Postal operators in several countries are buying jointly, by tender, for their parcel hubs. Staff there still stack crates on pallets by hand, and back injuries and night shifts make the posts hard to fill. They need a six-axis industrial arm that travels on a floor track between pallet places. It must serve places on every side of itself.

The halls are unheated and full of cardboard dust. When the carriage is parked at its home end, pallet trucks cross close to the far end of the track. A carriage that runs on at full speed must be caught at either end. The drive cabinet is bought separately and plugs in at the track.

The maker is a machine builder with its own machining, sheet metal, welding and paint shops. It has regular suppliers of castings, forgings, mouldings, heat treatment, drives and bearings.

| Need | Target or limit |
|---|---|
| Load at the flange, with gripper | 120 kg, centred 200 mm ahead of the flange and 100 mm off its axis |
| Reach, turning axis to wrist centre | 2810 mm |
| Turn about the vertical | full circle, no blind sector |
| Guideway; carriage travel | 3.5 m; at least 1.9 m |
| Carriage speed | at least 1.3 m/s |
| Speed of the three main arm axes; wrist axes | at least 75°/s; 125°/s |
| Fixed length at floor level, carriage at home | at most 4.25 m |
| Heaviest lift at installation | 2500 kg |
| Repeatability | ±0.5 mm |
| Protection | IP64 |
| Tool interface | ISO 9409-1-160-6-M10 |
| Supply | 400 V, three-phase |
| Volume | 300 a year |
| Price without cabinet | 85,000 euros |

---

**What full reach asks**

The load weighs 1180 N. I put the shoulder 410 mm out from the turning axis, with a 1000 mm link arm and a 1400 mm forearm set 45 mm above the elbow. That gives 410 + 1000 + √(1400² + 45²) = 2811 mm. The flange lies 210 mm beyond the wrist centre.

With everything level, load and arm together ask about 7.7 kNm of the shoulder, by estimated masses. About the turning axis it is some 10 kNm. The moving mass on the track is about 1.7 t.

**A carriage that cannot lift off**

The load rollers stand 860 mm apart across the track. With the arm out sideways, 10 kNm / 0.86 m = 11.6 kN works against 8.3 kN of weight on the unloaded side, so a carriage resting on wheels would lift. Four pairs of 110 mm rollers therefore grip two hardened flat rails from above and below. Four smaller rollers run on the rails' edges. Profiled ball guides would also hold, but they want a finer bed and suffer more from dust.

The bed is welded from two 180 x 120 mm hollow girders and five cross tubes. Only the rail seats are milled, after welding. A cast bed would need a large pattern and much more machining.

For the drive, a 40 mm ball screw with 2.7 m between bearings whirls at about 900 rpm, or 0.6 m/s with a 40 mm lead. A rack has no such limit. A 24-tooth, module 4 pinion behind a 10:1 gearbox gives π × 96 mm × 300 rpm = 1.5 m/s. The motor's 24 Nm become 24 × 10 × 0.88 / 0.048 = 4.4 kN, enough for over 2 m/s².

A runaway carriage brings ½ × 1700 × 1.5² = 1.9 kJ, and the drive adds 13.2 kN × 50 mm = 0.7 kJ, and about 0.3 kJ from its spinning rotor. A 3 kJ hydraulic buffer stands at each end.

**Wrist motors behind the elbow**

Three motors of about 12 kg each at the wrist would add 36 × 9.81 × 2.4 = 850 Nm at the shoulder. Behind the elbow they help to balance the forearm. The price is a long drive: two tubes and a rod, one inside the other, then mitre gears and toothed belts in the wrist. No motor cable then enters the wrist.

The 45 mm offset lets the elbow pinion's 35 mm shank pass below the 50 mm outer tube, with 45 − 25 − 17.5 = 2.5 mm between them.

**Holding up the link arm**

The shoulder motor gives 24 × 208 × 0.8 = 4.0 kNm continuously, against 7.7 kNm asked. A larger motor and reducer would break up a common size. A hydraulic cylinder with a gas accumulator pulls on a pin 182 mm from the axis instead. Its ring area of 21 cm² at 117 bar gives 24.5 kN, or 4.4 kNm with the link arm level, and leaves 3.3 kNm for the motor.

Without that pressure A2 would be asked nearly twice what it can hold continuously. So the cylinder's gauge has a contact that opens below 80 bar, and the controller then stops the arm. At rest a sound cylinder never falls under 95 bar, or 85 in a hall at −10 °C. The contact's lead runs with those of the resolvers, and a broken lead stops the arm too. The motor's 50 Nm brake then holds full reach alone, against 7700 / 208 = 37 Nm.

**The other axes**

- A1 carries no weight, only inertia: about 2400 kgm² at full reach. At the reducer's rated 7 kNm it gets up to speed in half a second.
- A3 would need about 3.1 kNm against its reducer's 3.2. A grey-iron counterweight behind the motors brings that to about 2.7.
- A4 and A5 see the load at √(410² + 100²) = 422 mm, so 500 Nm and a little for the hand, against 750 and 600 rated.
- A6 sees 1180 × 0.1 = 118 Nm against 400.

All six arm joints use bought cycloidal reducers with their own main bearings, for low backlash. Planetary units mostly have more play, and few have bearings that could carry an arm. A1 and A2 share one size of reducer. One motor size serves the track and A1 to A3, and a second serves the wrist. That buys 1200 and 900 a year of two types, which the price needs.

**Turning past a full circle**

A finger against a fixed stop always turns less than 360°. Here the column's finger pushes a loose steel bar along a short trough in the base until the bar meets a pad. That allows ±185°.

**Iron below, aluminium above**

Carriage, base and column are sand-cast ductile iron: they need stiffness, and their weight does not load the shoulder. Link arm, arm housing, extension and wrist are sand-cast A356, aged to T6. In iron they would weigh over two and a half times as much, all of it lifted by A2.

At 300 a year patterns pay and large dies do not. Sand asks for 1° of draft, cores for the closed boxes, and machining only where parts meet. Most brackets and covers are laser cut or sawn. Pinions are hobbed from 16MnCr5 and case-hardened.

**Cables and the floor beyond the track**

Three keyed sockets take the cabinet's cables. An energy chain on its side leads them to the carriage. Its loop has a 450 mm radius, and at full travel reaches 0.73 m past the fixed track. A fixed trough under it would make the track about 4.6 m long. So the carriage carries a tray of five slats, which runs in under the loop as it moves out.

From two boxes on the base the leads roll round the base's neck in a conduit, then pass through the hollow link arm to the elbow.

**Building and servicing**

1. Weld, mill and paint the bed; fit rails and rack.
2. Run the carriage on from one end. Add drive, tray, buffers and chain.
3. Pin and bolt down the base, then add column, link arm and arm housing with their reducers.
4. Add extension, shafts, wrist and hand; pin in the empty counterbalance, charge it, fill the gears and zero the axes.

Eight M24 bolts and two pins join arm and track, so they travel as two lifts. The arm's motors go in with their pinion, pulley or coupling on. The wrist motors' belts are changed through the middle motor's opening. A spring-fed lubricator greases the rack.

**Check against the brief**

- Load: not shown. At full reach A2 is asked 3.3 of its 4.0 kNm, but all 4.0 with cooled gas at −10 °C, by estimated masses; weighed ones and a higher charge must settle it. Main-bearing tilt and the peaks of A1 and A2, 12 kNm against 7 rated, need the reducer supplier's confirmation.
- Reach: met, 2811 mm against 2810. Turn: met as drawn, 370°; A1's new stops must leave 360°.
- Guideway and travel: met, 3.5 m as asked and 2160 mm against 1900.
- Speeds: met, with 1.5 m/s against 1.3, 86°/s against 75, and at least 144°/s against 125 at the wrist.
- Runaway: not shown. About 2.9 of 3 kJ rests on an estimated 1.7 t, which must be weighed; if it leaves no reserve, larger buffers are needed. Then to be tested.
- Fixed length: met, 3840 mm over the buffer brackets, of 4250 allowed.
- Lift: met; track 1850 kg, arm 1120 kg, each under 2500.
- Repeatability and IP64: to be tested.
- Tool interface and supply: met, with six M10 threads on a 160 mm circle, and 400 V servomotors for a three-phase cabinet.
- Volume: the processes suit 300 a year.
- Price: not costed; quotes and shop hours must be summed against 85,000 euros. Shared motors and reducers, sand castings and flat rails serve it.

Weak spots remain:

- At full travel the tray reaches 0.92 m past the bracket, and that floor must be clear while the arm works. No hall may run the arm without a fence round it and the tray, and a light curtain where the trucks cross. They must bring it to rest before anyone comes within reach, and hold the drives off until reset from outside.
- In mid-travel about a metre of chain loop carries itself. The chain's supplier must confirm that span, or it needs another support.
- The arm's stop pads take a jogging axis, about 10 J, not a full-speed crash. A1 alone can bring ½ × 2400 × 1.5² = 2.7 kJ, with 0.3 kJ from its rotor and, at 12 kNm, 0.2 kJ more from its drive for each degree of braking. So A1 to A3 need absorbing stops worked out for full speed and load, which may cost A1 some of its spare 10°, but no more. Until then a full-speed crash is a miss: the model that follows has no such stops yet, and that holds up its release.
- If the counterbalance loses pressure, A2 cannot hold full reach continuously. Just before the gauge's contact opens, A2 may be asked 7.7 − 4.4 × 80 / 117 = 4.7 kNm, 17% over its continuous torque, and only its thermistor guards it there. A pressure transmitter, read against A2's angle, must replace the contact before release.
- Held level for minutes, the cylinder's gas cools and its 117 bar fall to about 109. That leaves A2 7.7 − 4.4 × 109 / 117 = 3.6 kNm, or 4.0 at −10 °C, which is all it can hold. If the arm is then raised fast, the pressure drops to 109 × 95 / 117 = 89 bar, or 79 at −10 °C, so in hard frost the contact may stop a sound arm until the gas has warmed. The higher charge, and the transmitter's limits, must be worked out for cold gas.
- The link arm's foot has the least fatigue margin by my estimate, so the first arm gets strain gauges there.

design.py (build123d, millimetres) builds the pieces and their assembly, and ends with product, the parts list, where each made piece names the folder of its shop programs. Its other words: bodies: what moves as one, the first standing still; joins: how the copies of a body hold; joints: a tree, each at 0 in the pose drawn; loops: pins that close a linkage; couples: gears, screws, belts and cables; followers: pushed along until they touch; cables: drawn only; order: each copy with the way it comes from, and how far; show: about six seconds of the product at work; stands: false if it is held, hung or bolted down; mounted: what a wall, door or bench holds; pushed: stays until it is moved on; slings: cloth or cord fast to two bodies; yearly: how many are made in a year; spec: the ratings, loads, sizes and flows of such a product; drives: what moves each axis; tools: tool points with their payload. Part 1 of 6:

FILE: design.py
"""Six-axis heavy arm, 120 kg at 2810 mm reach, on a 3.5 m rack-driven floor track."""

import math
from functools import cache
from itertools import accumulate
from types import SimpleNamespace as Sizes

from build123d import *


# ---------------------------------------------------------------- axes and pose
DECK = 460  # carriage top, the arm's mounting face
SHOULDER = (410, 865)  # A2 from A1 and from the mounting face
LINK_LENGTH, FOREARM, FOREARM_RISE, HAND = 1000, 1400, 45, 210
LEAN, DIP, BEND = 40, 18, 79  # link arm back from upright, forearm and hand downward
STROKE = (-35, 2125)  # with a buffer fully in, the guide rollers are still on the rails and the pinion on the rack

# ---------------------------------------------------------------- track
BEAM_MID, BEAM_LENGTH, RAIL_LENGTH = 1110, 3460, 3500
GIRDER = Sizes(y=340, w=120, h=180, wall=12, r=18, z=60, earth=(510, -55))
FEET = (-500, 480, 1680, 2690)
CROSS_TUBES = (-500, 480, 1080, 1680, 2690)
FLOOR_PLATE = Sizes(w=350, d=340, t=20, y=460, window=44, anchors=[(-145, 0), (145, 0), (0, -145), (0, 145)])
FOOT_PAD = Sizes(w=220, d=230, t=20, y=440)
FOOT_BAR = Sizes(w=150, length=980, t=20, y=450, x=38)
SEAT = Sizes(inner=275, outer=405, z=240, t=20, ridge=5, length=1710, at=875)  # two bars a side, milled in the welded beam: rail and rack lie against the flanks of their ridge
RAIL = Sizes(inner=362, outer=452, z=260, t=30, screw=385, head=13)
WEB = Sizes(y=346, z=265, t=12, h=115, slot=(190, 26), slots=(-1410, -770, 0, 770, 1410))
STRIP = Sizes(inner=250, outer=392, z=380, t=6)
RACK = Sizes(module=4, teeth=209, end=1818, line=266, back=302, t=40, screw=288)  # it stays in mesh while a buffer is squeezed
RAIL_SCREWS = [125 * (k + 0.5) for k in range(-14, 14)]  # M16: a roller's 20 kN tilts a rail with under half of what would lift its edge
RACK_SCREWS = [250 * (k + 0.5) for k in range(-3, 7)]
STRIP_SCREWS, STRIP_SINK = [400 * k for k in range(-4, 5)], 11.2
TRAY = Sizes(w=556, t=6, length=3300)  # trough floor
# The buffer's 65 kN bend the bracket's bar with 190 MPa; each leg passes its half to the beam by two M16 screws and a dowel.
BRACKET = Sizes(z=315, t=50, lap=140, reach=190, bar=90, leg=45, knee=85, nose=215, screws=(-115, -35), dowel=-75, held=(-95, -10))
BRACKET_PAD, BRACKET_SHIM = Sizes(t=25, end=-10), 3  # the shims are picked to suit the welded beam
BUFFER = Sizes(d=70, length=180, boot=160, z=340, stroke=50)  # 1700 kg at 1.5 m/s, the drive's push and its rotor are 2.9 kJ; a damper lies under the ribbed boot
BUFFER_POST = 155
DRIVE_AT, DRIVE_PLATE_Z, DRIVE_PLATE_T = (720, 218), 390, 20
DRIVE_KEEL, LUBRICATOR_AT = Sizes(t=20, edge=STRIP.inner - 3), (590, 226.5)  # the plate is twice as thick where it clears the cover strip
DRIVE_LEDGE = Sizes(start=DRIVE_AT[0] + 120, length=40)  # the chain tray lies on it, against its shoulder
TRACK_PINION = Sizes(teeth=24, shoulder=56, width=38, bore=40, key=(12, 3.3), z=262)
FELT_PINION = Sizes(teeth=20, width=32, axle=12, z=265)  # it runs 0.5 deep in the rack, so that its flanks press
GEARBOX = Sizes(foot=220, circle=250, pilot=130, body=200, h=180, axis=85, face=148, ratio=10)
DRIVE_SCREWS = [(470, 305), (535, 305), (535, 220), (535, 135)]
DRIVER_SCREWS, DRIVER_ARM, DRIVER_T = [(475, -280), (535, -280)], 90, 15
# The chain lies on its side. A tray on the carriage runs in under its bend before a straight run leaves strip or shelf, and carries it from there. Its supports end in ramps.
CHAIN = Sizes(w=60, h=205, plate=12, pin=24, z=389, near=-280, far=620, bend=2220, runs=(9, 7), turn=11, swing=(-0.5, 17))  # the near run goes on to the carriage's driver
CHAIN_STOP = Sizes(inner=17, outer=25, half=10, floor=3, play=0.2)  # two pegs in each lap let a link bend one way only, and no tighter than the loop
CYCLE_PITCHES = 5  # the carriage runs so many chain pitches in a working cycle
CHAIN_LANES = (70, 120, 170)  # heights of the cables in the links
GLIDE, RAMP = Sizes(start=980, end=2828, w=64, t=3), 60  # the moving run slides on a strip of polyamide
CHAIN_GUIDE = Sizes(w=45, t=15)  # the loop holds each run out against its guide; the carriage passes over this one
CHAIN_PITCH = (CHAIN.far - CHAIN.near) * math.sin(math.pi / 2 / CHAIN.turn)
CHAIN_MOVING, CHAIN_FIXED = (CHAIN.bend - n * CHAIN_PITCH for n in CHAIN.runs)
CHAIN_FOOT = [(-57, -14), (-57, 14)]
SHELF = Sizes(start=1120, end=3000, w=100, t=10, arms=(1300, 2000, 2810))
SHELF_WALL = Sizes(start=1330, t=6, h=60, gap=4)  # guides the fixed run
CHAIN_TRAY = Sizes(w=100, t=20, r=2, reach=1800, slats=(-200, -90, 90, 200, 520), screws=[(18, y) for y in (125, 175, 225)])  # its slats pass between cover strips, buffer and shelf
SLAT = Sizes(w=80, h=15, wall=2, r=4, start=DRIVE_LEDGE.length + 2, screws=[(84, -26), (84, 26)], dowels=[(54, -26), (54, 26)], dowel_hole=8.3)  # x from the ledge's shoulder
CHAIN_POST = Sizes(x=1187, y=570, w=130, h=225, foot=60, t=6, screws=[(-35, 38), (40, 38)], sockets=[(0, z) for z in (38, 114, 190)], earth=(-20, 80))  # arm motors, track motor and brakes, data; a finger has 33 over each lever

# ---------------------------------------------------------------- carriage
CARRIAGE = Sizes(x=565, y=550, short_x=485, short_y=365, t=25, skirt=(480, 505), skirt_z=295, post=(456, 520), post_z=160)
POST_PAD = Sizes(half=50, low=250, high=400, spot=62, boss=48, relief=4)  # each roller is clamped between two machined faces; between its bosses the post stands back from the rail
DECK_HOLES = [(x, y) for x in (-105, 105) for y in (-525, 525)]
ROLLER = Sizes(d=110, w=44, stud=30, collar=35, x=400, heights=(205, 345))
GUIDE = Sizes(d=62, w=29, stud=24, collar=28, x=540, y=483, block=(296, 322), end=580, outer=535, low=240)
ROLLER_THROW = 1  # of the eccentric collars, drawn at the middle of their setting
WIPER_SCREWS, WIPER_GAP = [(470, 309), (520, 309)], 0.3
STRIKES = (-500, 475)  # faces that meet the buffers
CARRIAGE_EYE = (400, -490)
DECK_SADDLES = [(-300, 495), (300, 495)]
SKIRT_HOLES = [(x, 375) for x in (-285, -265, -205, -185, -70, -35, 65, 100)]
SKIRT_SCREWS = [(235, 375), (295, 375)]

# ---------------------------------------------------------------- bought drive units
MAIN_MOTOR = Sizes(side=190, length=310, pilot=180, circle=215, screw=12, shaft=32, reach=58, key=(10, 3), bore=168, rated=24, peak=72)
WRIST_MOTOR = Sizes(side=150, length=215, pilot=130, circle=165, screw=10, shaft=19, reach=40, key=(6, 2.5), bore=124, rated=8, peak=24)
MOTOR_FLANGE, MOTOR_RPM = 14, 3000
MAIN_GEAR = Sizes(body=396, flange=486, circle=452, screw=16, seat=(60, 90), hub=356, head=44, length=120, bore=60, crank=100, journal=40,
                  module=2, teeth=(20, 80), pins=52, groups=[(20, 160, (-17.25, -5.75, 5.75, 17.25))], pinion=202)
ELBOW_GEAR = Sizes(body=290, flange=350, circle=322, screw=12, seat=(45, 67), hub=256, head=36, length=100, bore=40, crank=67.5, journal=28,
                   module=1.5, teeth=(18, 72), pins=52, groups=[(10, 116, (-30, -18, -6, 6, 18, 30)), (16, 86, (-11.5, 11.5))], pinion=188)
ROLL_GEAR = Sizes(body=176, flange=214, circle=196, screw=8, count=12, seat=(23, 35), hub=150, length=100, bore=50, sleeve=64, out=90, key=(8, 2.3))
SWING_GEAR = Sizes(body=152, flange=183, circle=168, screw=8, count=16, seat=(12, 24), hub=132, length=66, bore=15, sleeve=30, out=80, key=(5, 2.3))  # A5
HAND_GEAR = Sizes(body=130, flange=160, circle=146, screw=6, count=16, seat=(10, 20), hub=110, length=58, bore=15, sleeve=30, out=80, key=(5, 2.3))  # A6
WRIST_RATIO = 100
ROLL_SEAL = Sizes(d=170, w=15, z=-8.5)  # in the case's collar; its lip runs on the output
GEAR_RING, FACE_RING, MOTOR_RING = Sizes(cord=4, depth=3.1, width=5.3), 268, 2  # O-rings: in the grooves of the reducers, on a carrier's face, under a motor's pilot
RING_RAMP = Sizes(length=4.5, flare=1.6)  # 20 degrees, at the mouth of a bore that an O-ring enters
PINION_SLEEVE = Sizes(d=52, length=68, depth=56, gap=5, width=20, key=(10, 3.3), runout=14, ramp=5)
ELBOW_JOURNAL, ELBOW_SEAL = 35, Sizes(d=47, w=7, z=37)  # the teeth, 30 across, pass the lip without touching it

# ---------------------------------------------------------------- base and column (z from the mounting face)
BASE_PAD = Sizes(half=245, ring=470, tongue=500, t=35, h=112, back=405, bolt=450, pair=105, pin=460)
A1_FACE = 480  # carrier face of the A1 reducer
A1_TURN = 45  # its screw groups stand clear of the column's walls
DRUM = Sizes(r=368, t=2, top=490, bend=4, end=-335, band=(445, 478), band_half=140)
POST = Sizes(x=-385, half=215, t=6, front=-305, top=468, start=128, foot=(150, -337), screws=[(-350, -90), (-350, 90)])
DRUM_SCREWS = [(-322, 185), (-322, 415)]
BOX = Sizes(w=180, h=190, d=100, wall=6, y=110, z=363, lid=4, screws=[(x, y) for x in (-45, 45) for y in (-76, 76)],
            corners=[(x, y) for x in (-79, 79) for y in (-84, 84)], way=(0, -52), way_d=50, socket=(-22, 52), plug=(52, 52), earth=(58, -50), boss=22, pad=(-81, 28, 72, 76))
LID_GROOVE = Sizes(land=1.7, w=2.6, depth=1.5, cord=2)
SOCKET_SCREWS = [(x, y) for x in (-51.5, 51.5) for y in (-16, 16)]  # housing size 16B
MOTOR_LEADS, RESOLVER_LEAD, EARTH_LEAD = {MAIN_MOTOR.side: 11, WRIST_MOTOR.side: 9}, 7, 5
BOARD = Sizes(w=140, h=84, t=1.6, y=22, z=16, inlet=(48, 30), contact=(0, -8), holes=[(x, y) for x in (-64, 64) for y in (-36, 36)])
RESOLVER_PLUGS = [(19 * k - 47.5, -32) for k in range(6)]
DISC = Sizes(r=450, top=510, t=16)
HUB_WALL, HUB_BOSS = 30, 65  # carrier face to the back of the hub and to the motor flange
HUB_SPOT = Sizes(d=33, grip=28)  # spot faces for the heads of the carriers' screws
OIL_WAY = Sizes(d=254, depth=4)  # leads from the plugs to the carrier's bore
A2_FACE = 25  # carrier face of the A2 reducer, toward the link arm
HOUSING = Sizes(r=265, room=250, front=135, back=-45)
TOWER = Sizes(front=175, back=100, wall=12, pivot=(-400, 775), eye=(-350, 138), top=845)
PIVOT_SPOT = Sizes(d=66, floor=TOWER.back + 2)  # spot face for the pivot pin's head, which sets the cylinder's plane
PANEL_SCREWS = [(-392, 690), (-366, 566), (-74, 566), (-74, 690)]
PANEL_GLAND = (-285, 628)
TOWER_WAY, TOWER_WAY_D, TOWER_EXIT = (-295, -137.5), 48, (-250, 640)
SPOUT = Sizes(foot=(205, -275, 505), lean=30, length=92, d=84, bore=56)
CLAMP_SCREWS = [(-40, 0), (40, 0)]
# The A1 harness rolls in one conduit round the base's neck, between a clip on the base and three under the column
NECK_LOOP = Sizes(r=325, at=60, start=168, floor=159, roof=(163, 190, 255), clip=34)
# Trailing stop of A1: the column's finger pushes a bar along a milled trough in the base until it meets a pad, at 186 degrees either way
TRAIL = Sizes(r=268, bar=(25, 50), trough=(255.3, 281.8), pocket=(251, 285), wall=296, depth=28, milled=26.5, half=32, lug=41, pad=(26, 27, 30), swing=19.6)
FINGER = Sizes(inner=250, outer=288, half=8, low=393, gauge=278)

# ---------------------------------------------------------------- counterbalance (x from the rear pivot)
# Gas at 85 bar, oil filled to 95 bar with the link arm upright: 117 bar, 24.5 kN and 4400 N m with it level, which leaves the A2 motor under 3300 N m in any pose, loaded or not. Held level for minutes, the gas cools to 109 bar, which leaves 3600, or 4000 at -10 degrees.
BALANCE_PLANE, CRANK_PIN = 250, (-30, 180)
BORE, ROD, TUBE = 63, 36, Sizes(d=76, start=112, end=411)
HEAD = Sizes(r=62, half=35, block=(75, 128), side=48, breather=(98, 0))
PIVOT_BEARING, ROD_BEARING = Sizes(bore=45, d=75, w=40), Sizes(bore=35, d=62, w=36)
GLAND = Sizes(start=395, end=472, top=165, passage=421, port=138, valves=[(421, 100), (421, 138)], relief=(421, 60), seal=(440, 448))
CONTACT = Sizes(lead=5, reach=40, z=21)  # in the gauge; it opens below 80 bar, and at rest a sound cylinder keeps 85 even at -10 degrees
BUSH = Sizes(d=46, flange=76, t=8, nose=12, circle=62)
TIES = [(y, z) for y in (-36, 36) for z in (-36, 36)]
PISTON = (-515, -462)  # from the rod's pin
PISTON_BANDS, PISTON_CUP = Sizes(d=60, w=10, at=(4, 39)), Sizes(d=53, w=7, groove=8, at=22)  # from the piston's back
EYE, ROD_THREAD = Sizes(r=42, half=25, neck=88, shoulder=56), 34
ROD_SPACER = Sizes(d=43, t=8.8)  # one each side of the rod bearing's inner ring
GUARD = Sizes(t=8, w=30, r=16, path=[(60, 52), (104, 52), (104, 238), (395, 238), (476, 172), (476, 106)], foot=74, head=120)

# ---------------------------------------------------------------- link arm (x along it, z toward its outer face)
LINK = Sizes(face=350, wall=10, rows=[(-60, 182, 143), (1000, 116, 186)], corner=48, foot=-15, mouth=790, head=151, back=178, rim=222, recess=136, floor=218, parting=236)
HAUNCH = Sizes(r=70, end=230, run=120)  # thickens the box's back corners where they leave the flange
LINK_FLANGE, LINK_SINK = 35, Sizes(d=29, depth=20)
BULKHEAD = Sizes(start=760, end=776, cheek=22, blend=24, eye=(35, 276), d=84)  # closes the box below the elbow, and carries its torsion into the head
A3_FACE = 185  # carrier face of the A3 reducer
RESERVE = Sizes(start=130, r=55, z=276)  # the leads lie in an S inside the box; the elbow's conduit slides in the bulkhead's eye and draws on it
WINDOW = Sizes(x=530, side=124, screws=[(x, y) for x in (-52, 52) for y in (-52, 52)])
LINK_EARTH = Sizes(at=(530, 0), z=200)  # under the access cover
LINK_BOSSES = [(x, y) for x in (275, 355) for y in (-30, 30)]
CLEVIS = Sizes(r=55, outer=305, slot=29, root=(20, 146), root_r=28)
CLEVIS_SEAT = Sizes(d=46, half=27)  # machined bosses for the rod bearing's spacers
SEGMENT = Sizes(inner=213, t=12, span=(122, 198), screws=(135, 180))
LINK_LUG = Sizes(r=300, angle=73, z=168, top=192, buffer=60, screw=(160, 214))
# The controller brakes each axis before the end of its range. The pads take an axis that is jogged on at 250 mm/s, some 10 J, and are renewed after a crash.
# Stop blocks on the reducers' screw rings; their pads are met one degree past the ends of the ranges
A2_STOP = Sizes(inner=201, outer=242, span=(-12, 27), t=50, head=23, pad=(40, 30, 20), lug=(-29, -22), top=66)
A3_STOP = Sizes(inner=147, outer=182, span=(-28, 28), t=34, head=21, pad=(33, 32, 10), lug=(153, 179), top=158)

# ---------------------------------------------------------------- arm (x from A3 along the forearm, z toward the link arm)
MOTOR_FACE, ARM_REAR, ARM_FRONT, ARM_FAR = -178, -160, 520, -110
MOTOR_PITCH, MOTOR_SLIDE = 164, (-5, 1)  # the outer motors slide in slots, inward to take a belt on and outward to tension it
SLIDE_NUT, PLATE_DOWELS = Sizes(side=16, t=8, ledge=8), [(80, 53), (-80, -53)]
BELT_CASE = Sizes(half=303, w=85, front=-110, room=-121, way=44, lands=[(72, 88), (64, 100)], screws=[(y, z) for y in (-80, 80) for z in (-68, 68)], ties=[(y, z) for y in (-275, 275) for z in (-45, 45)])
BELT_POCKET = Sizes(floor=-100, wall=10)  # the A4 belt passes the end of its motor's pulley with 22 of room
WEIGHT_PAD = Sizes(d=30, face=-108)  # machined seats for the washers of the counterweight's screws
ARM_ROWS = [(-125, -150, 258, 88, 30), (60, -150, 220, 100, 34), (280, -85, 176, 100, 45), (470, -60, 150, 96, 85)]  # x, bottom, top, half width, corner
ARM_WALL, WEIGHT_BACK = 10, (-130, -86)
ARM_BOSSES, ARM_BOSS_TOP = [(345, 110), (365, 25)], 104
CASE_RIBS = [((-152, 178), (-120, 200)), ((-152, 196), (-120, 218)), ((-152, -196), (-132, -176)), ((-152, -214), (-132, -194))]
ARM_LUG = Sizes(y=-205, half=42, z=(84, 118))
ELBOW_PLUG = Sizes(at=(0, 68), face=162)  # fills with the arm turned over, drains as drawn
DUCT = Sizes(at=(-140, 265), slope=12, z=150, t=2, spacer=45, length=280, flange=(85, 60), screws=[(55, -75), (268, -60)])
ARM_CLAMP = Sizes(at=(235, 85), z=103, turn=130)
EXTENSION = Sizes(length=400, d=216, flange=222, neck=154, pocket=(15, 92), pad=21, seat=17, driver=11.5, wall=8, pilot=150, circle=186, front_pilot=110, front_circle=140, seam=290)
EXTENSION_RIB = Sizes(t=7, blend=10, angle=15)  # each rib spreads into the tube's shoulder, radius
ROLL_HOUSING = Sizes(start=ARM_FRONT + EXTENSION.length, length=130, d=218, wall=18, bore=80, plugs=32, seam=(104, 106))
A4_FACE = 1085
A4_TUBE = Sizes(d=50, bore=37, drawn=36.5, start=-82, end=1075, keys=(-70, 1000), seal=4, seat=150)  # a needle cup at each end of the rear seat holds the A5 tube straight under its belt, and keeps it from whirling
A5_TUBE = Sizes(d=30, bore=21, drawn=20.2, start=-106, end=1125, keys=(-94, 1111), seal=3, seat=12)
A6_ROD = Sizes(d=15, bore=0, start=-133, end=1242, keys=(-121, 1156))
A4_BEARING = -58  # its outer ring lies between a shoulder and a screwed plate, its inner ring between the pulley and a snap ring
BEARING_PLATE, SNAP_RING = Sizes(bore=66, d=78, t=4, ear=9, screw=6, screws=[(-48, 0), (48, 0)]), Sizes(groove=47.5, w=3, wire=2.5)  # DIN 7993
A5_BEARING_PLATE = Sizes(bore=43, d=64, t=3, ear=5, screw=4, screws=[(-35.5, 0), (35.5, 0)])  # holds the bearing of the A5 tube in the wrist body; its screws pass the mitre gear
PULLEY_LIP, PULLER_HOLES = Sizes(bore=26, t=2), [(0, -27), (0, 27)]  # the A5 pulley is warmed to 110 C and slid on up to its lip; two M6 threads draw it off
COUPLING = Sizes(d=34, length=68, web=3, screw=-22)
STEADY = Sizes(d=20, length=20, at=(290, 700))  # they keep the rod from whirling
BELT_PITCH, BELT_WIDTH, BELT_BACK, BELT_GROOVE = 8, 15, 2.6, Sizes(r=2.7, sunk=0.7)
MOTOR_PULLEY, SHAFT_PULLEY, WRIST_PULLEY = 24, 30, 24  # teeth
WRIST_BELT = 20  # wide; A5's peak of 1500 N m pulls it with 650 N
A5_BELT, A4_BELT = -158, -139

# ---------------------------------------------------------------- wrist (x from A5)
WRIST = Sizes(half=86, nose=95, fork=97, side=118, block=(-304, -160), wall=-301, room=64, cap=112, cap_circle=126, plugs=-229)
A5_CROSS, A6_CROSS = -251, -207
# The idlers lie inside the belts, which are never bent backward. Turned about its screw, each gives 1.1 of slack or takes up 3 of a belt's length
TENSIONER = Sizes(teeth=22, flange=61, hub=32, throw=7, h=25.5, head=14, pivot=(-82, 19), turn={"A5": 10, "A6": 18})
A5_PAD = Sizes(d=96, h=2, recess=102, depth=10)  # the raised seat of the A5 reducer inside the fork, and the seat of its screws outside
A5_BUFFER = Sizes(y=79, pad=(14, 60, 7))  # the hand's nose meets one a degree past each end of its range
A4_SPOT = Sizes(d=21, depth=2.5)  # sinks the washers of the A4 output screws below the ears of the bearing plate
GEAR_CAP = Sizes(spigot=10, t=7, d=140, boss=48, top=18, shoulder=-7)  # the shoulder lies behind the bearing, against the mitre gear's thrust
MITRE_BACK, MITRE_MODULE, MITRE_FACE = 50, 2, 10
MITRE_HUB = Sizes(wall=5, screw=43)  # a set screw opposite the key holds each gear along its shaft
COVER = Sizes(start=-302, h=33, lip=8, slope=24, room=27)
COVER_SCREWS = [(x, y) for x in (-215, -145, -75, -5) for y in (-74, 74)] + [(-284, -46), (-284, 46), (59, -59), (59, 59), (83, 0)]
CROSS_CARTRIDGE = Sizes(d=66, head=100, seat=108, circle=84, screw=5)
TRUNNION = Sizes(d=48, head=85, seat=94, circle=70, screw=6)
PULLEY_SHAFT = Sizes(d=15, tip=24, key=37, head=(121, 143), seal=26)
SWING_SHAFT = Sizes(tip=31.5, key=70, shoulder=94, d=22, way=30)  # an end screw draws its shoulder against the A5 reducer's sleeve
SWING_SEAL = Sizes(d=35, w=7)  # keeps the hand's oil from the A5 belt
SWING = Sizes(r=93, nose=174, end=195, output=184, room=66, floor=-64, plugs=(120, 240), nose_plug=108)
OIL_PASSAGES = Sizes(d=10, r=52, angles=(0, 180, 240, 300), end=30)  # through the wall between the chambers of A5 and A6
NOSE_PAD = Sizes(start=142, half=45, z=89, screws=[(180, -33), (180, 33)])
FLANGE = Sizes(d=200, t=12, circle=160, recess=100, hub=122, dowel=(24, 0))  # ISO 9409-1-160-6-M10

# ---------------------------------------------------------------- zeroing and oil
# A probe on each gauge cartridge pushes its pin out into the notch on the other side of the joint. They line up at track 0, A1 0, A2 45, A3 -8, A4 60, A5 11 and A6 0
GAUGE_REACH = {"track": 71, "A1": 119, "A2": 47, "A3": 47, "A4": 33, "A5": 33, "A6": 33}
NOTCH_PIN, GAUGE_GAP = Sizes(d=6, length=16, hole=18), 1
TRACK_NOTCH, GAUGE_SHIM = 4, 2  # the notch stands proud, so that the pin runs 5 above the cover strip; shims set the gap once the rollers are set
TRACK_GAUGE, A2_GAUGE, A3_GAUGE = (-500, 300), Sizes(angle=55, notch=-30, z=125), Sizes(r=165, angle=205, notch=-15)
A4_GAUGE, A5_GAUGE, A6_GAUGE = Sizes(r=117, t=10, half=22, notch=-60), Sizes(proud=9, ear=16), 188
# Six oil rooms, each with a filler and a drain: A1, A2, A3, the roll housing with A4, the wrist body's mitre gears, and the swing housing with A5 and A6; gear oil CLP 220.
TAPER_PITCH = {10: 1, 16: 1.5}  # DIN 906 plugs seal in their threads, and need no machined face

PITCH = {3: 0.5, 4: 0.7, 5: 0.8, 6: 1, 8: 1.25, 10: 1.5, 12: 1.75, 16: 2, 20: 2.5, 24: 3, 30: 3.5}
CLEAR = {3: 3.4, 4: 4.5, 5: 5.5, 6: 6.6, 8: 9, 10: 11, 12: 13.5, 16: 17.5, 20: 22, 24: 26}
SINK = {5: 9.5, 6: 11, 8: 14, 10: 17, 12: 19, 16: 25, 20: 33}
CAP_HEAD = {3: (5.5, 2.5), 4: (7, 3), 5: (8.5, 4), 6: (10, 5), 8: (13, 6), 10: (16, 8), 12: (18, 10), 16: (24, 14), 20: (30, 17)}
WASHER = {10: (20, 2), 16: (28, 3)}  # hardened and captive; tightened to 35 and 75 kN, they press cast aluminium with 160 and 200 MPa
CIRCLIP = {32: Sizes(groove=33.7, w=1.3, t=1.2, bore=27), 62: Sizes(groove=65, w=2.15, t=2, bore=55)}  # DIN 472
BACKLASH = 0.12
DRAFT = 1  # degrees, on the walls that a pattern forms
EDGE = Sizes(cut=0.5, flame=1.5, cast=1.5)  # chamfers on the edges that a hand meets
TIGHT, PLAY = 0.02, 0.04  # on the diameter: the grip on a bearing's ring, and the play of a part located by hand
ROOM = 0.1  # play in seats too large for a boring head: off a made spigot, or added to the seat of a main motor or reducer
SNUG = 0.011  # the wrist shafts are ground to m5 for their ball bearings
PRESS = Sizes(small=0.03, hub=0.04, pin=0.05, alloy=0.08)  # small hubs and rings; larger hubs, and larger rings in aluminium; pins in castings; turned aluminium hubs and caps
LIP = 0.5  # a rubber seal is drawn this far into its shaft and its bore, on the diameter
# Screws are of grade 10.9, or 12.9 in the reducers, and all threads are locked with adhesive; faced joints of forearm and wrist are laid in sealant

# ================================================================ features
ADD, CUT, KEEP = Mode.ADD, Mode.SUBTRACT, Mode.INTERSECT
TOP, SIDE, END = Plane.XY, Plane.XZ, Plane.YZ
MIDDLE = [(0, 0)]


def polar(r, angle, about=(0, 0)):
    return about[0] + r * math.cos(math.radians(angle)), about[1] + r * math.sin(math.radians(angle))


def ring(count, circle, start=0, about=(0, 0)):
    return [polar(circle / 2, start + 360 * k / count, about) for k in range(count)]


def swung(points, angle=0, about=(0, 0)):
    """Points turned about their origin and set down at another."""
    return [(*polar(math.hypot(x, y), math.degrees(math.atan2(y, x)) + angle, about), *rest) for x, y, *rest in points]


def outline(points):
    """A closed sketch through corners (x, y), or (x, y, radius) where one is rounded."""
    if sum(a[0] * b[1] - a[1] * b[0] for a, b in zip(points, [*points[1:], points[0]])) < 0:
        points = points[::-1]
    with BuildSketch() as sketch:
        Polygon(*[p[:2] for p in points], align=None)
        for x, y, *radius in points:
            if radius and radius[0]:
                fillet(sketch.vertices().sort_by_distance((x, y, 0))[0], radius[0])
    return sketch.sketch


def oblong(x0, y0, x1, y1, r=0):
    return outline([(x0, y0, r), (x1, y0, r), (x1, y1, r), (x0, y1, r)])


def bevelled(x0, y0, x1, y1, size=EDGE.cut):
    with BuildSketch() as sketch:
        add(oblong(x0, y0, x1, y1))
        chamfer(sketch.vertices(), size)
    return sketch.sketch


def circles(d, points=MIDDLE):
    with BuildSketch() as sketch:
        with Locations(*points):
            Circle(d / 2)
    return sketch.sketch


def polygon(across, sides=6):
    with BuildSketch() as sketch:
        RegularPolygon(across / 2, sides, major_radius=False)
    return sketch.sketch


def slot(a, ra, b, rb):
    """Two circles and the tangents between them."""
    way = math.degrees(math.atan2(b[1] - a[1], b[0] - a[0]))
    side = math.degrees(math.acos((ra - rb) / math.dist(a, b)))
    with BuildSketch() as sketch:
        with BuildLine():
            ThreePointArc(polar(ra, way + side, a), polar(ra, way + 180, a), polar(ra, way - side, a))
            Line(polar(ra, way - side, a), polar(rb, way - side, b))
            ThreePointArc(polar(rb, way - side, b), polar(rb, way, b), polar(rb, way + side, b))
            Line(polar(rb, way + side, b), polar(ra, way + side, a))
        make_face()
    return sketch.sketch


def sector(inner, outer, start, end):
    with BuildSketch() as sketch:
        with BuildLine():
            CenterArc((0, 0), outer, start, end - start)
            Line(polar(outer, end), polar(inner, end))
            CenterArc((0, 0), inner, end, start - end)
            Line(polar(inner, start), polar(outer, start))
        make_face()
    return sketch.sketch


def gear(module, teeth):
    """Involute teeth of 20 degrees, the first on +x."""
    pitch = module * teeth / 2
    base, tip, root = pitch * math.cos(math.radians(20)), pitch + module, pitch - 1.25 * module
    roll = lambda r: math.tan(a := math.acos(min(base / r, 1))) - a
    half = lambda r: math.degrees((math.pi * module / 2 - BACKLASH) / (2 * pitch) + roll(pitch) - roll(r))
    low = max(base, root)
    radii = [low + (tip - low) * f for f in (0, 0.35, 1)]
    edges = []
    for k in range(teeth):
        mid, after = 360 * k / teeth, 360 * (k + 1) / teeth
        up, down = [polar(r, mid - half(r)) for r in radii], [polar(r, mid + half(r)) for r in radii[::-1]]
        edges += [Edge.make_three_point_arc(*up), Edge.make_line(up[-1], down[0]), Edge.make_three_point_arc(*down)]
        if root < base:  # a pinion's gaps are rounded as the hob leaves them
            near, far = ([polar(root + rise * module, edge + way * math.degrees(off * module / root)) for rise, off in ((0.45, 0), (0.13, 0.13), (0, 0.45))]
                         for edge, way in ((mid + half(low), 1), (after - half(low), -1)))
            edges += [Edge.make_line(down[-1], near[0]), Edge.make_three_point_arc(*near), Edge.make_line(near[-1], far[-1]), Edge.make_three_point_arc(*far[::-1]), Edge.make_line(far[0], polar(low, after - half(low)))]
        else:
            edges.append(Edge.make_line(down[-1], polar(root, after - half(low))))
    return Face(Wire(edges))


def prism(sketch, a, b, on=TOP, mode=ADD):
    extrude(on.offset(min(a, b)) * sketch, abs(b - a), dir=on.z_dir, mode=mode)


def broken(sketch, a, b, size, on=TOP, both=False):
    """A prism whose edges are chamfered at b, or at both ends."""
    bars = [Solid.extrude(face, on.z_dir * (b - a)) for face in (on.offset(a) * sketch).faces()]
    for bar in bars:
        foot, *_, top = bar.edges().group_by(Axis(on.origin, on.z_dir * (b - a)))
        add(bar.chamfer(size, None, top + foot if both else top))


def drawn(sketch, a, b, on=TOP, mode=ADD, draft=DRAFT):
    """A prism that leaves the sand: it has the sketch's size at a, and narrows toward b."""
    root = Plane(on.offset(a).origin, z_dir=on.z_dir * math.copysign(1, b - a))
    bars = [Solid.extrude(face, on.z_dir * (b - a)) for face in (on.offset(a) * sketch).faces()]
    add([bar.draft([f for f in bar.faces() if abs(f.normal_at().dot(on.z_dir)) < 0.5], root, draft) for bar in bars], mode=mode)


def web(sketch, a, b, on, root):
    """A rib that leaves the sand: its sides lean from the plane of its root."""
    bar = Solid.extrude((on.offset(a) * sketch).faces()[0], on.z_dir * (b - a))
    add(bar.draft(bar.faces().filter_by(on), root, DRAFT))


def lean(height):
    return height * math.tan(math.radians(DRAFT))


def rounds(d, a, b, points=MIDDLE, on=TOP, mode=ADD):
    prism(circles(d, points), a, b, on, mode)


def holes(d, a, b, points=MIDDLE, on=TOP):
    rounds(d, a, b, points, on, CUT)


def turned(profile, points=MIDDLE, on=TOP, mode=ADD, edge=0):
    """A profile of (r, z) corners revolved at each point; edge chamfers its square outside corners."""
    if sum(a[0] * b[1] - a[1] * b[0] for a, b in zip(profile, [*profile[1:], profile[0]])) < 0:
        profile = profile[::-1]
    corners = []
    for before, here, after in zip([profile[-1], *profile], profile, [*profile[1:], profile[0]]):
        a, b = Vector(before[:2]) - Vector(here[:2]), Vector(after[:2]) - Vector(here[:2])
        if edge and len(here) == 2 and here[0] > 0 and abs(a.dot(b)) < 1e-6 and b.cross(a).Z > 0 and min(a.length, b.length) > 2.5 * edge:
            corners += [tuple(Vector(here) + v.normalized() * edge)[:2] for v in (a, b)]
        else:
            corners.append(here)
    section = outline(corners).faces()[0]
    add([Solid.revolve(on.location * Pos(x, y) * Rot(90, 0, 0) * section, 360, Axis(on.from_local_coords((x, y)), on.z_dir)) for x, y in points], mode=mode)


def seat(d, mouth, floor, points=MIDDLE, on=TOP, lead=Sizes(length=0.8, flare=0.8)):
    """A machined bore with a lead-in at its mouth."""
    turned([(0, mouth), (d / 2 + lead.flare, mouth), (d / 2, mouth + math.copysign(lead.length, floor - mouth)), (d / 2, floor), (0, floor)], points, on, CUT)


def tapped(m, face, end, points=MIDDLE, on=TOP):
    """Blind threads, drilled three pitches deeper."""
    core, bottom = (m - PITCH[m]) / 2, end + math.copysign(3 * PITCH[m], end - face)
    turned([(0, face), (m / 2, face), (m / 2, end), (core, end), (core, bottom), (0, bottom)], points, on, CUT)


def port(m, on, depth, pitch):
    """A short thread in the face `on`, whose core hole goes on through."""
    core = (m - pitch) / 2
    turned([(0, 1), (m / 2, 1), (m / 2, -13), (core, -13), (core, -depth), (0, -depth)] if depth > 16 else [(0, 1), (m / 2, 1), (m / 2, -depth), (0, -depth)], on=on, mode=CUT)


def oil_port(m, on, depth):
    port(m, on, depth, TAPER_PITCH[m])


def gauge_port(axis, depth):
    port(10, GAUGES[axis], depth, PITCH[10])


def notch_hole(axis):
    holes(NOTCH_PIN.d, 0, -NOTCH_PIN.hole, on=NOTCHES[axis])


def radial(r, angle, z, about=(0, 0), on=TOP):
    """A face that looks outward from the axis of `on`; its x runs round that axis."""
    return Plane(on.location * Plane((*polar(r, angle, about), z), x_dir=(*polar(1, angle + 90), 0), z_dir=(*polar(1, angle), 0)).location)


def sunk(m, face, head, end, points=MIDDLE, on=TOP):
    """Clearance holes, counterbored down to where the head bears."""
    turned([(0, face), (SINK[m] / 2, face), (SINK[m] / 2, head), (CLEAR[m] / 2, head), (CLEAR[m] / 2, end), (0, end)], points, on, CUT)


def keyway(d, key, a, b):
    prism(oblong(0, -key[0] / 2, d / 2 + key[1], key[0] / 2), a, b, mode=CUT)


def key_size(d):
    """Width, height and length of the DIN 6885 key for a wrist shaft; its seat is 3 deep."""
    return (5, 5, 20) if d < 20 else (8, 5, 18)


def key_outline(w, length, z=0):
    return slot((0, z - (length - w) / 2), w / 2, (0, z + (length - w) / 2), w / 2)


def keyseat(d, z):
    w, _, length = key_size(d)
    prism(key_outline(w, length, z), d / 2 - 3, d, END, CUT)


def lofted(sections, mode=ADD):
    loft([on * sketch for on, sketch in sections], ruled=True, mode=mode)


def carrier_holes(gearing, turn=0):
    """Screw size and places of the three groups in a reducer's carrier."""
    return [(m, [polar(r, turn + group + a) for group in (0, 120, 240) for a in angles]) for m, r, angles in gearing.groups]


def socket_window():
    return oblong(-43, -17.5, 43, 17.5, 5)


def hub_bore(shaft):
    """The bore of a hub that is pressed or shrunk on."""
    return round(shaft - (PRESS.small if shaft < 25 else PRESS.hub), 3)


def case_holes(gearing):
    return ring(gearing.count, gearing.circle, 180 / gearing.count)


def output_holes(gearing):
    return ring(12, gearing.out, 15)


def motor_holes(motor, about=(0, 0)):
    return ring(4, motor.circle, 45, about)


def pulley_radius(teeth):
    return teeth * BELT_PITCH / math.tau - 0.69


def belt_grooves(teeth, a, b):
    """Round grooves for an HTD 8M belt."""
    r = pulley_radius(teeth)
    groove = slot((r - BELT_GROOVE.sunk, 0), BELT_GROOVE.r, (r + 3, 0), BELT_GROOVE.r)
    extrude([Pos(0, 0, a) * Rot(0, 0, 360 * k / teeth) * groove.faces()[0] for k in range(teeth)], b - a, dir=(0, 0, 1), mode=CUT)


BASE_BOLTS = [p for k in range(4) for p in swung([(BASE_PAD.bolt, -BASE_PAD.pair), (BASE_PAD.bolt, BASE_PAD.pair)], 90 * k)]
BASE_PINS = [(0, -BASE_PAD.pin), (0, BASE_PAD.pin)]
CASE_RING = ring(24, MAIN_GEAR.circle, -52.5)
HIDDEN_RING, OPEN_RING = CASE_RING[:12], CASE_RING[12:]  # on A2, the screws under the link arm's box go in from behind
ELBOW_RING = ring(24, ELBOW_GEAR.circle, 7.5)
PIN_AT = swung([CRANK_PIN], 90 + LEAN, SHOULDER)[0]
BALANCE_LENGTH = math.dist(PIN_AT, TOWER.pivot)
WRIST_MOTORS = [(FOREARM_RISE + k * MOTOR_PITCH, 0) for k in (1, -1, 0)]  # A4, A5, A6
WRIST_LINE = [(FOREARM_RISE, 0)]
CASE_SCREWS, WEIGHT_SCREWS = (swung(points, 0, WRIST_LINE[0]) for points in (BELT_CASE.screws, BELT_CASE.ties))
DUCT_BOSSES = swung(DUCT.screws, -DUCT.slope, DUCT.at)
SPOUT_FACE = Plane(Pos(SPOUT.foot) * Rot(0, SPOUT.lean, 0) * Pos(0, 0, SPOUT.length))
CASE_SEAT, CHEEK_MID = A1_FACE - MAIN_GEAR.seat[1], -(WRIST.fork + WRIST.side) / 2
A2_STOP_RING, A3_STOP_RING = HIDDEN_RING[3:6], ELBOW_RING[-2:] + ELBOW_RING[:2]
# Where each cartridge and each notch stands, in the coordinates of its piece; a notch's x is the way the pin passes over it.
GAUGES = {"track": Plane((*TRACK_GAUGE, DECK)), "A1": Plane((0, FINGER.gauge, DISC.top)),
          "A2": radial(MAIN_GEAR.flange / 2 + GAUGE_GAP + GAUGE_REACH["A2"], A2_GAUGE.angle, A2_GAUGE.z, SHOULDER, SIDE),
          "A3": Plane((*polar(A3_GAUGE.r, A3_GAUGE.angle, (LINK_LENGTH, 0)), LINK.rim)), "A4": Plane((A4_GAUGE.r, 0, 0), x_dir=(0, 1, 0), z_dir=(0, 0, -1)),
          "A5": radial(WRIST.nose + A5_GAUGE.proud + GAUGE_GAP + GAUGE_REACH["A5"], 0, CHEEK_MID), "A6": Plane((A6_GAUGE, 0, FLANGE.hub / 2 + GAUGE_GAP + GAUGE_REACH["A6"]))}
NOTCHES = {"track": Plane((TRACK_GAUGE[0] - BEAM_MID, TRACK_GAUGE[1], STRIP.t + TRACK_NOTCH)), "A1": Plane((0, FINGER.gauge, CASE_SEAT)), "A2": radial(MAIN_GEAR.flange / 2, A2_GAUGE.notch, A2_GAUGE.z),
           "A3": Plane((*polar(A3_GAUGE.r, A3_GAUGE.notch), A3_STOP.t), x_dir=(*polar(1, A3_GAUGE.notch + 90), 0), z_dir=(0, 0, 1)),
           "A4": Plane((WRIST.block[0], *polar(A4_GAUGE.r, A4_GAUGE.notch)), x_dir=(0, *polar(1, A4_GAUGE.notch + 90)), z_dir=(-1, 0, 0)),
           "A5": radial(WRIST.nose + A5_GAUGE.proud, -90, CHEEK_MID), "A6": radial(FLANGE.hub / 2, 90, A6_GAUGE - SWING.output)}
OIL_PORTS = {"roll housing": [radial(ROLL_HOUSING.d / 2, angle, ROLL_HOUSING.plugs) for angle in (90, -90)],
             "wrist body": [radial(WRIST.half, angle, 0, (WRIST.plugs, 0)) for angle in (90, -90)],
             "swing housing": [*[radial(SWING.r, angle, 0) for angle in SWING.plugs], radial(SWING.nose / 2, -90, SWING.nose_plug, on=END)]}
SWING_PASSAGES = [polar(OIL_PASSAGES.r, angle) for angle in OIL_PASSAGES.angles]
LUG_FACE = Plane((*polar(LINK_LUG.r, LINK_LUG.angle), LINK_LUG.z), x_dir=(0, 0, 1), z_dir=(*polar(1, LINK_LUG.angle + 105), 0))


# ================================================================ track
def box_section(w, h):
    return oblong(-w / 2, -h / 2, w / 2, h / 2, GIRDER.r) - oblong(GIRDER.wall - w / 2, GIRDER.wall - h / 2, w / 2 - GIRDER.wall, h / 2 - GIRDER.wall, GIRDER.r - GIRDER.wall)


def make_girder():
    with BuildPart() as part:
        prism(box_section(GIRDER.w, GIRDER.h), -BEAM_LENGTH / 2, BEAM_LENGTH / 2, END)
        for half, on in ((GIRDER.w / 2, TOP), (GIRDER.h / 2, SIDE)):
            side = (-BEAM_LENGTH / 2, -half, BEAM_LENGTH / 2, half)
            prism(oblong(*side) - bevelled(*side), -GIRDER.h, GIRDER.h, on, CUT)
        holes(8, -GIRDER.w / 2, GIRDER.wall - GIRDER.w / 2, [GIRDER.earth], SIDE)  # for the cell's earth strap
    return part.part


def make_cross_tube():
    with BuildPart() as part:
        prism(box_section(GIRDER.w, GIRDER.w), GIRDER.w / 2 - GIRDER.y, GIRDER.y - GIRDER.w / 2, END)
    return part.part


def make_foot_bar():
    with BuildPart() as part:
        prism(oblong(-FOOT_BAR.w / 2, -FOOT_BAR.length / 2, FOOT_BAR.w / 2, FOOT_BAR.length / 2), 0, FOOT_BAR.t)
        holes(CLEAR[20], 0, FOOT_BAR.t, [(FOOT_BAR.x, y) for y in (-FOOT_BAR.y, FOOT_BAR.y)])
        holes(20, 0, FOOT_BAR.t, [(-FOOT_BAR.x, y) for y in (-FOOT_BAR.y, FOOT_BAR.y)])  # M20 jack screws
    return part.part


def floor_plate_outline():
    return oblong(-FLOOR_PLATE.w / 2, -FLOOR_PLATE.d / 2, FLOOR_PLATE.w / 2, FLOOR_PLATE.d / 2, 5)


def make_floor_plate():
    with BuildPart() as part:
        broken(floor_plate_outline(), 0, FLOOR_PLATE.t, EDGE.cut)
        holes(CLEAR[20], 0, FLOOR_PLATE.t, FLOOR_PLATE.anchors)
        holes(FLOOR_PLATE.window, 0, FLOOR_PLATE.t, [(FOOT_BAR.x, 0)])  # room for the foot bolt's tip
    return part.part

def make_foot_pad():
    with BuildPart() as part:
        prism(oblong(-FOOT_PAD.w / 2, -FOOT_PAD.d / 2, FOOT_PAD.w / 2, FOOT_PAD.d / 2, 5), 0, FOOT_PAD.t)
        holes(20, 0, FOOT_PAD.t, [(FOOT_BAR.x, 0)])
    return part.part


def make_rail_seat():
    top = SEAT.t + SEAT.ridge
    with BuildPart() as part:
        prism(outline([(SEAT.inner, 0), (SEAT.outer, 0), (SEAT.outer, SEAT.t), (RAIL.inner, SEAT.t), (RAIL.inner, top), (RACK.back, top), (RACK.back, SEAT.t), (SEAT.inner, SEAT.t)]), -SEAT.length / 2, SEAT.length / 2, END)
        holes(16, 0, SEAT.t, [(x - SEAT.at, RAIL.screw) for x in RAIL_SCREWS if x > 0])
        holes(10, 0, SEAT.t, [(x - SEAT.at, RACK.screw) for x in RACK_SCREWS if x > 0])  # used on the far side only
    return part.part


def trough_wall_outline():
    w, h = WEB.slot
    return oblong(-BEAM_LENGTH / 2, 0, BEAM_LENGTH / 2, WEB.h) - [oblong(x - w / 2, -h, x + w / 2, h, 6) for x in WEB.slots]


def make_trough_wall():
    with BuildPart() as part:
        prism(trough_wall_outline(), -WEB.t / 2, WEB.t / 2, SIDE)
        tapped(5, WEB.h, WEB.h - 12, [(x, 0) for x in STRIP_SCREWS])
    return part.part


def ramp(t):
    """How far the lead-in runs at the end of a bar of this thickness."""
    return t * math.tan(math.radians(RAMP))


def make_cover_strip():
    end = BEAM_LENGTH / 2
    with BuildPart() as part:
        prism(outline([(-end - ramp(STRIP.t), 0), (end + ramp(STRIP.t), 0), (end, STRIP.t), (-end, STRIP.t)]), -STRIP.inner, -STRIP.outer, SIDE)
        with Locations(*[(x, WEB.y, STRIP.t) for x in STRIP_SCREWS]):
            CounterSinkHole(CLEAR[5] / 2, STRIP_SINK / 2, counter_sink_angle=90)
        notch_hole("track")
    return part.part


def make_glide_strip():
    with BuildPart() as part:
        prism(outline([(GLIDE.start, 0), (GLIDE.end + 12, 0), (GLIDE.end + 12, 0.5), (GLIDE.end, GLIDE.t), (GLIDE.start, GLIDE.t)]), STRIP.inner, STRIP.inner + GLIDE.w, SIDE)
    return part.part


GUIDE_SCREWS = [x for x in STRIP_SCREWS if BEAM_MID + x > GLIDE.start]


def make_chain_guide():  # its far end leads the chain in
    inner, end, g = STRIP.inner + GLIDE.w, BEAM_LENGTH / 2, CHAIN_GUIDE
    with BuildPart() as part:
        prism(outline([(GLIDE.start - BEAM_MID, -inner), (end - ramp(g.w), -inner), (end, -inner - g.w), (GLIDE.start - BEAM_MID, -inner - g.w)]), 0, g.t)
        with Locations(*[(x, -WEB.y, g.t) for x in GUIDE_SCREWS]):
            CounterSinkHole(CLEAR[5] / 2, STRIP_SINK / 2, counter_sink_angle=90)
    return part.part


def make_trough_floor():
    with BuildPart() as part:
        prism(bevelled(-TRAY.length / 2, 0, TRAY.length / 2, TRAY.t), -TRAY.w / 2, TRAY.w / 2, SIDE)
    return part.part


def make_rail():
    with BuildPart() as part:
        prism(oblong(RAIL.inner, 0, RAIL.outer, RAIL.t, 1), -RAIL_LENGTH / 2, RAIL_LENGTH / 2, END)
        sunk(16, RAIL.t, RAIL.head, 0, [(x, RAIL.screw) for x in RAIL_SCREWS])
    return part.part


def make_rack():
    step, flank = math.pi * RACK.module, math.tan(math.radians(20))
    begin = RACK.end - step * RACK.teeth
    first = begin + (DRIVE_AT[0] - BEAM_MID - begin - step / 2) % step + step / 2
    tip, root = RACK.line - RACK.module, RACK.line + 1.25 * RACK.module
    wide, narrow = step / 4 + 0.05 + RACK.module * flank, step / 4 + 0.05 - 1.25 * RACK.module * flank
    gaps = [first + k * step for k in range(RACK.teeth - 1)]
    teeth = [p for x in gaps for p in ((x - wide, tip), (x - narrow, root), (x + narrow, root), (x + wide, tip))]
    with BuildPart() as part:
        prism(outline([(begin, tip), *teeth, (RACK.end, tip), (RACK.end, RACK.back), (begin, RACK.back)]), 0, RACK.t)
        sunk(10, RACK.t, 29, 0, [(x, RACK.screw) for x in RACK_SCREWS])
    return part.part


PAD_FACE = WEB.y - WEB.t / 2 - BRACKET_PAD.t
LEG_OUTER = PAD_FACE - BRACKET_SHIM
LEG_INNER = LEG_OUTER - BRACKET.leg
LEG_SCREWS, LEG_DOWEL = [(x, BRACKET.t / 2) for x in BRACKET.screws], [(BRACKET.dowel, BRACKET.t / 2)]
LEG_HOLES = [(x, way * (LEG_INNER + BRACKET.leg / 2)) for x in BRACKET.held for way in (-1, 1)]


def bracket_outline():
    b = BRACKET
    side = [(b.reach - b.bar, LEG_INNER, 50), (-b.lap, LEG_INNER), (-b.lap, LEG_OUTER), (b.knee, LEG_OUTER, 80), (b.reach, b.nose, 80)]
    return outline([*side, *[(x, -y, *r) for x, y, *r in side[::-1]]])


def make_buffer_bracket():
    bar = BRACKET.reach - BRACKET.bar
    with BuildPart() as part:
        broken(bracket_outline(), 0, BRACKET.t, EDGE.flame, both=True)
        holes(CLEAR[16], -LEG_OUTER, LEG_OUTER, LEG_SCREWS, SIDE)
        holes(16 + PRESS.pin, -LEG_OUTER, LEG_OUTER, LEG_DOWEL, SIDE)
        holes(CLEAR[8], 0, BRACKET.t, LEG_HOLES)  # they hold it while its legs are milled
        tapped(16, bar, bar + 28, [(0, BRACKET.t / 2)], END)
    return part.part


def make_bracket_pad():  # welded to the wall and to the rail seat under it
    with BuildPart() as part:
        prism(oblong(-BRACKET.lap, WEB.z - BRACKET.z, BRACKET_PAD.end, BRACKET.t), -BRACKET_PAD.t / 2, BRACKET_PAD.t / 2, SIDE)
        holes(16, -BRACKET_PAD.t, BRACKET_PAD.t, LEG_SCREWS, SIDE)
        holes(16 + TIGHT - PRESS.pin, -BRACKET_PAD.t, BRACKET_PAD.t, LEG_DOWEL, SIDE)
    return part.part


def make_bracket_shim():
    with BuildPart() as part:
        prism(oblong(-BRACKET.lap, 0, BRACKET_PAD.end, BRACKET.t, 3), -BRACKET_SHIM / 2, BRACKET_SHIM / 2, SIDE)
        holes(CLEAR[16], -BRACKET_SHIM, BRACKET_SHIM, LEG_SCREWS + LEG_DOWEL, SIDE)
    return part.part


def make_buffer_post():
    with BuildPart() as part:
        turned([(0, -22), (8, -22), (8, -5), (6.5, -5, 0), (6.5, 0), (25, 0), (25, BUFFER_POST), (0, BUFFER_POST)], edge=1)
        tapped(16, BUFFER_POST, BUFFER_POST - 28)
    return part.part


def make_buffer():
    r, body = BUFFER.d / 2, BUFFER.length - BUFFER.boot
    ribs = [p for z in range(body + 14, BUFFER.length - 14, 14) for p in ((r, z), (r - 6, z + 2), (r - 6, z + 6), (r, z + 8))]
    with BuildPart() as part:
        turned([(0, -22), (8, -22), (8, 0), (r - 5, 0), (r - 5, body), (r, body), *ribs, (r, BUFFER.length, 5), (0, BUFFER.length)])
    return part.part


def make_shelf_arm():
    root, top, inner, outer = GIRDER.y + GIRDER.w / 2, CHAIN.z - SHELF.t, CHAIN.far - 40, CHAIN.far + 40
    with BuildPart() as part:
        prism(outline([(root, 85), (outer, 85, 50), (outer, top), (inner, top), (inner, 145, 20), (root, 145)]), -6, 6, END)
    return part.part


def make_chain_shelf():
    with BuildPart() as part:
        prism(outline([(SHELF.start, -SHELF.t), (SHELF.end + ramp(SHELF.t), -SHELF.t), (SHELF.end, 0), (SHELF.start, 0)]), -SHELF.w / 2, SHELF.w / 2, SIDE)
        holes(8, -SHELF.t, 0, swung(CHAIN_FOOT, 0, (CHAIN_FIXED, 0)) + swung(CHAIN_POST.screws, 0, (CHAIN_POST.x, CHAIN_POST.y - CHAIN.far)))
    return part.part


def make_shelf_wall():  # its far end leads the chain in
    w, inner = SHELF_WALL, CHAIN.w / 2 + SHELF_WALL.gap
    with BuildPart() as part:
        prism(outline([(w.start, inner), (SHELF.end - ramp(w.t), inner), (SHELF.end, inner + w.t), (w.start, inner + w.t)]), 0, w.h)
    return part.part


def make_chain_post():
    t = CHAIN_POST.t
    with BuildPart() as part:
        prism(outline([(0, 0, 2 * t), (CHAIN_POST.foot, 0), (CHAIN_POST.foot, t), (t, t, t), (t, CHAIN_POST.h), (0, CHAIN_POST.h)]), -CHAIN_POST.w / 2, CHAIN_POST.w / 2, END)
        holes(CLEAR[8], 0, t, CHAIN_POST.screws)
        holes(4, -t, 0, [p for at in CHAIN_POST.sockets for p in swung(SOCKET_SCREWS, 0, at)], SIDE)
        holes(6, -t, 0, [CHAIN_POST.earth], SIDE)
    return part.part


def chain_bend(k, pitches=0):
    """The angle of a hinge, counted from the fixed end, when the carriage has run so many pitches."""
    inside = k - CHAIN.runs[1] - pitches / 2
    return 180 / CHAIN.turn * min(max(min(inside, CHAIN.turn - inside) + 0.5, 0), 1)


def chain_joint(pinned, x=0):
    """Both side plates of a joint: inner laps with pins and pegs, or outer laps with holes and the pegs' slots."""
    lap, r, s = CHAIN.plate / 2, CHAIN.w / 2, CHAIN_STOP
    for edge, way in ((0, 1), (CHAIN.h, -1)):
        if pinned:
            holes(2 * r + 1, edge, edge + way * (lap + 0.1), [(x, 0)])
            rounds(CHAIN.pin, edge + way * 0.5, edge + way * (lap + 1), [(x, 0)])
            for mid in (90, 270):
                prism(Pos(x, 0) * sector(s.inner, s.outer, mid - s.half, mid + s.half), edge + way * (s.floor + s.play), edge + way * (lap + 1))
        else:
            holes(2 * r + 1, edge + way * (lap - 0.1), edge + way * CHAIN.plate, [(x, 0)])
            holes(CHAIN.pin + 0.2, edge, edge + way * lap, [(x, 0)])
            for mid in (90, 270):
                prism(Pos(x, 0) * sector(s.inner - s.play, s.outer + s.play, mid - s.half + CHAIN.swing[0], mid + s.half + CHAIN.swing[1]), edge + way * s.floor, edge + way * lap, mode=CUT)


def chain_bars(a, b):
    for way in (-1, 1):
        prism(oblong(a, way * (CHAIN.w / 2 - 8), b, way * (CHAIN.w / 2 - 1)), CHAIN.plate, CHAIN.h - CHAIN.plate)


def make_chain_link():
    """The chain lies on its side."""
    with BuildPart() as part:
        for z in (0, CHAIN.h - CHAIN.plate):
            prism(slot((0, 0), CHAIN.w / 2, (CHAIN_PITCH, 0), CHAIN.w / 2), z, z + CHAIN.plate)
        chain_bars(CHAIN_PITCH / 2 - 15, CHAIN_PITCH / 2 + 15)
        chain_joint(False)
        chain_joint(True, CHAIN_PITCH)
    return part.part


def make_chain_bracket(pinned, foot):
    half = CHAIN.w / 2
    with BuildPart() as part:
        for z in (0, CHAIN.h - CHAIN.plate):
            prism(circles(CHAIN.w) + oblong(-44, -half, 0, half), z, z + CHAIN.plate)
        chain_bars(-44, -34)
        prism(oblong(-70, -half, -36, half), foot, foot + 6)
        chain_joint(pinned)
        holes(CLEAR[8], foot, foot + 6, CHAIN_FOOT)
    return part.part


# ================================================================ carriage
ROLLER_HOLES = [(s * ROLLER.x, z) for s in (-1, 1) for z in ROLLER.heights]
PINION_LOW = TRACK_PINION.z - DRIVE_PLATE_Z - DRIVE_PLATE_T
GUIDE_HOLES = [(s * GUIDE.x, t * GUIDE.y) for s in (-1, 1) for t in (-1, 1)]
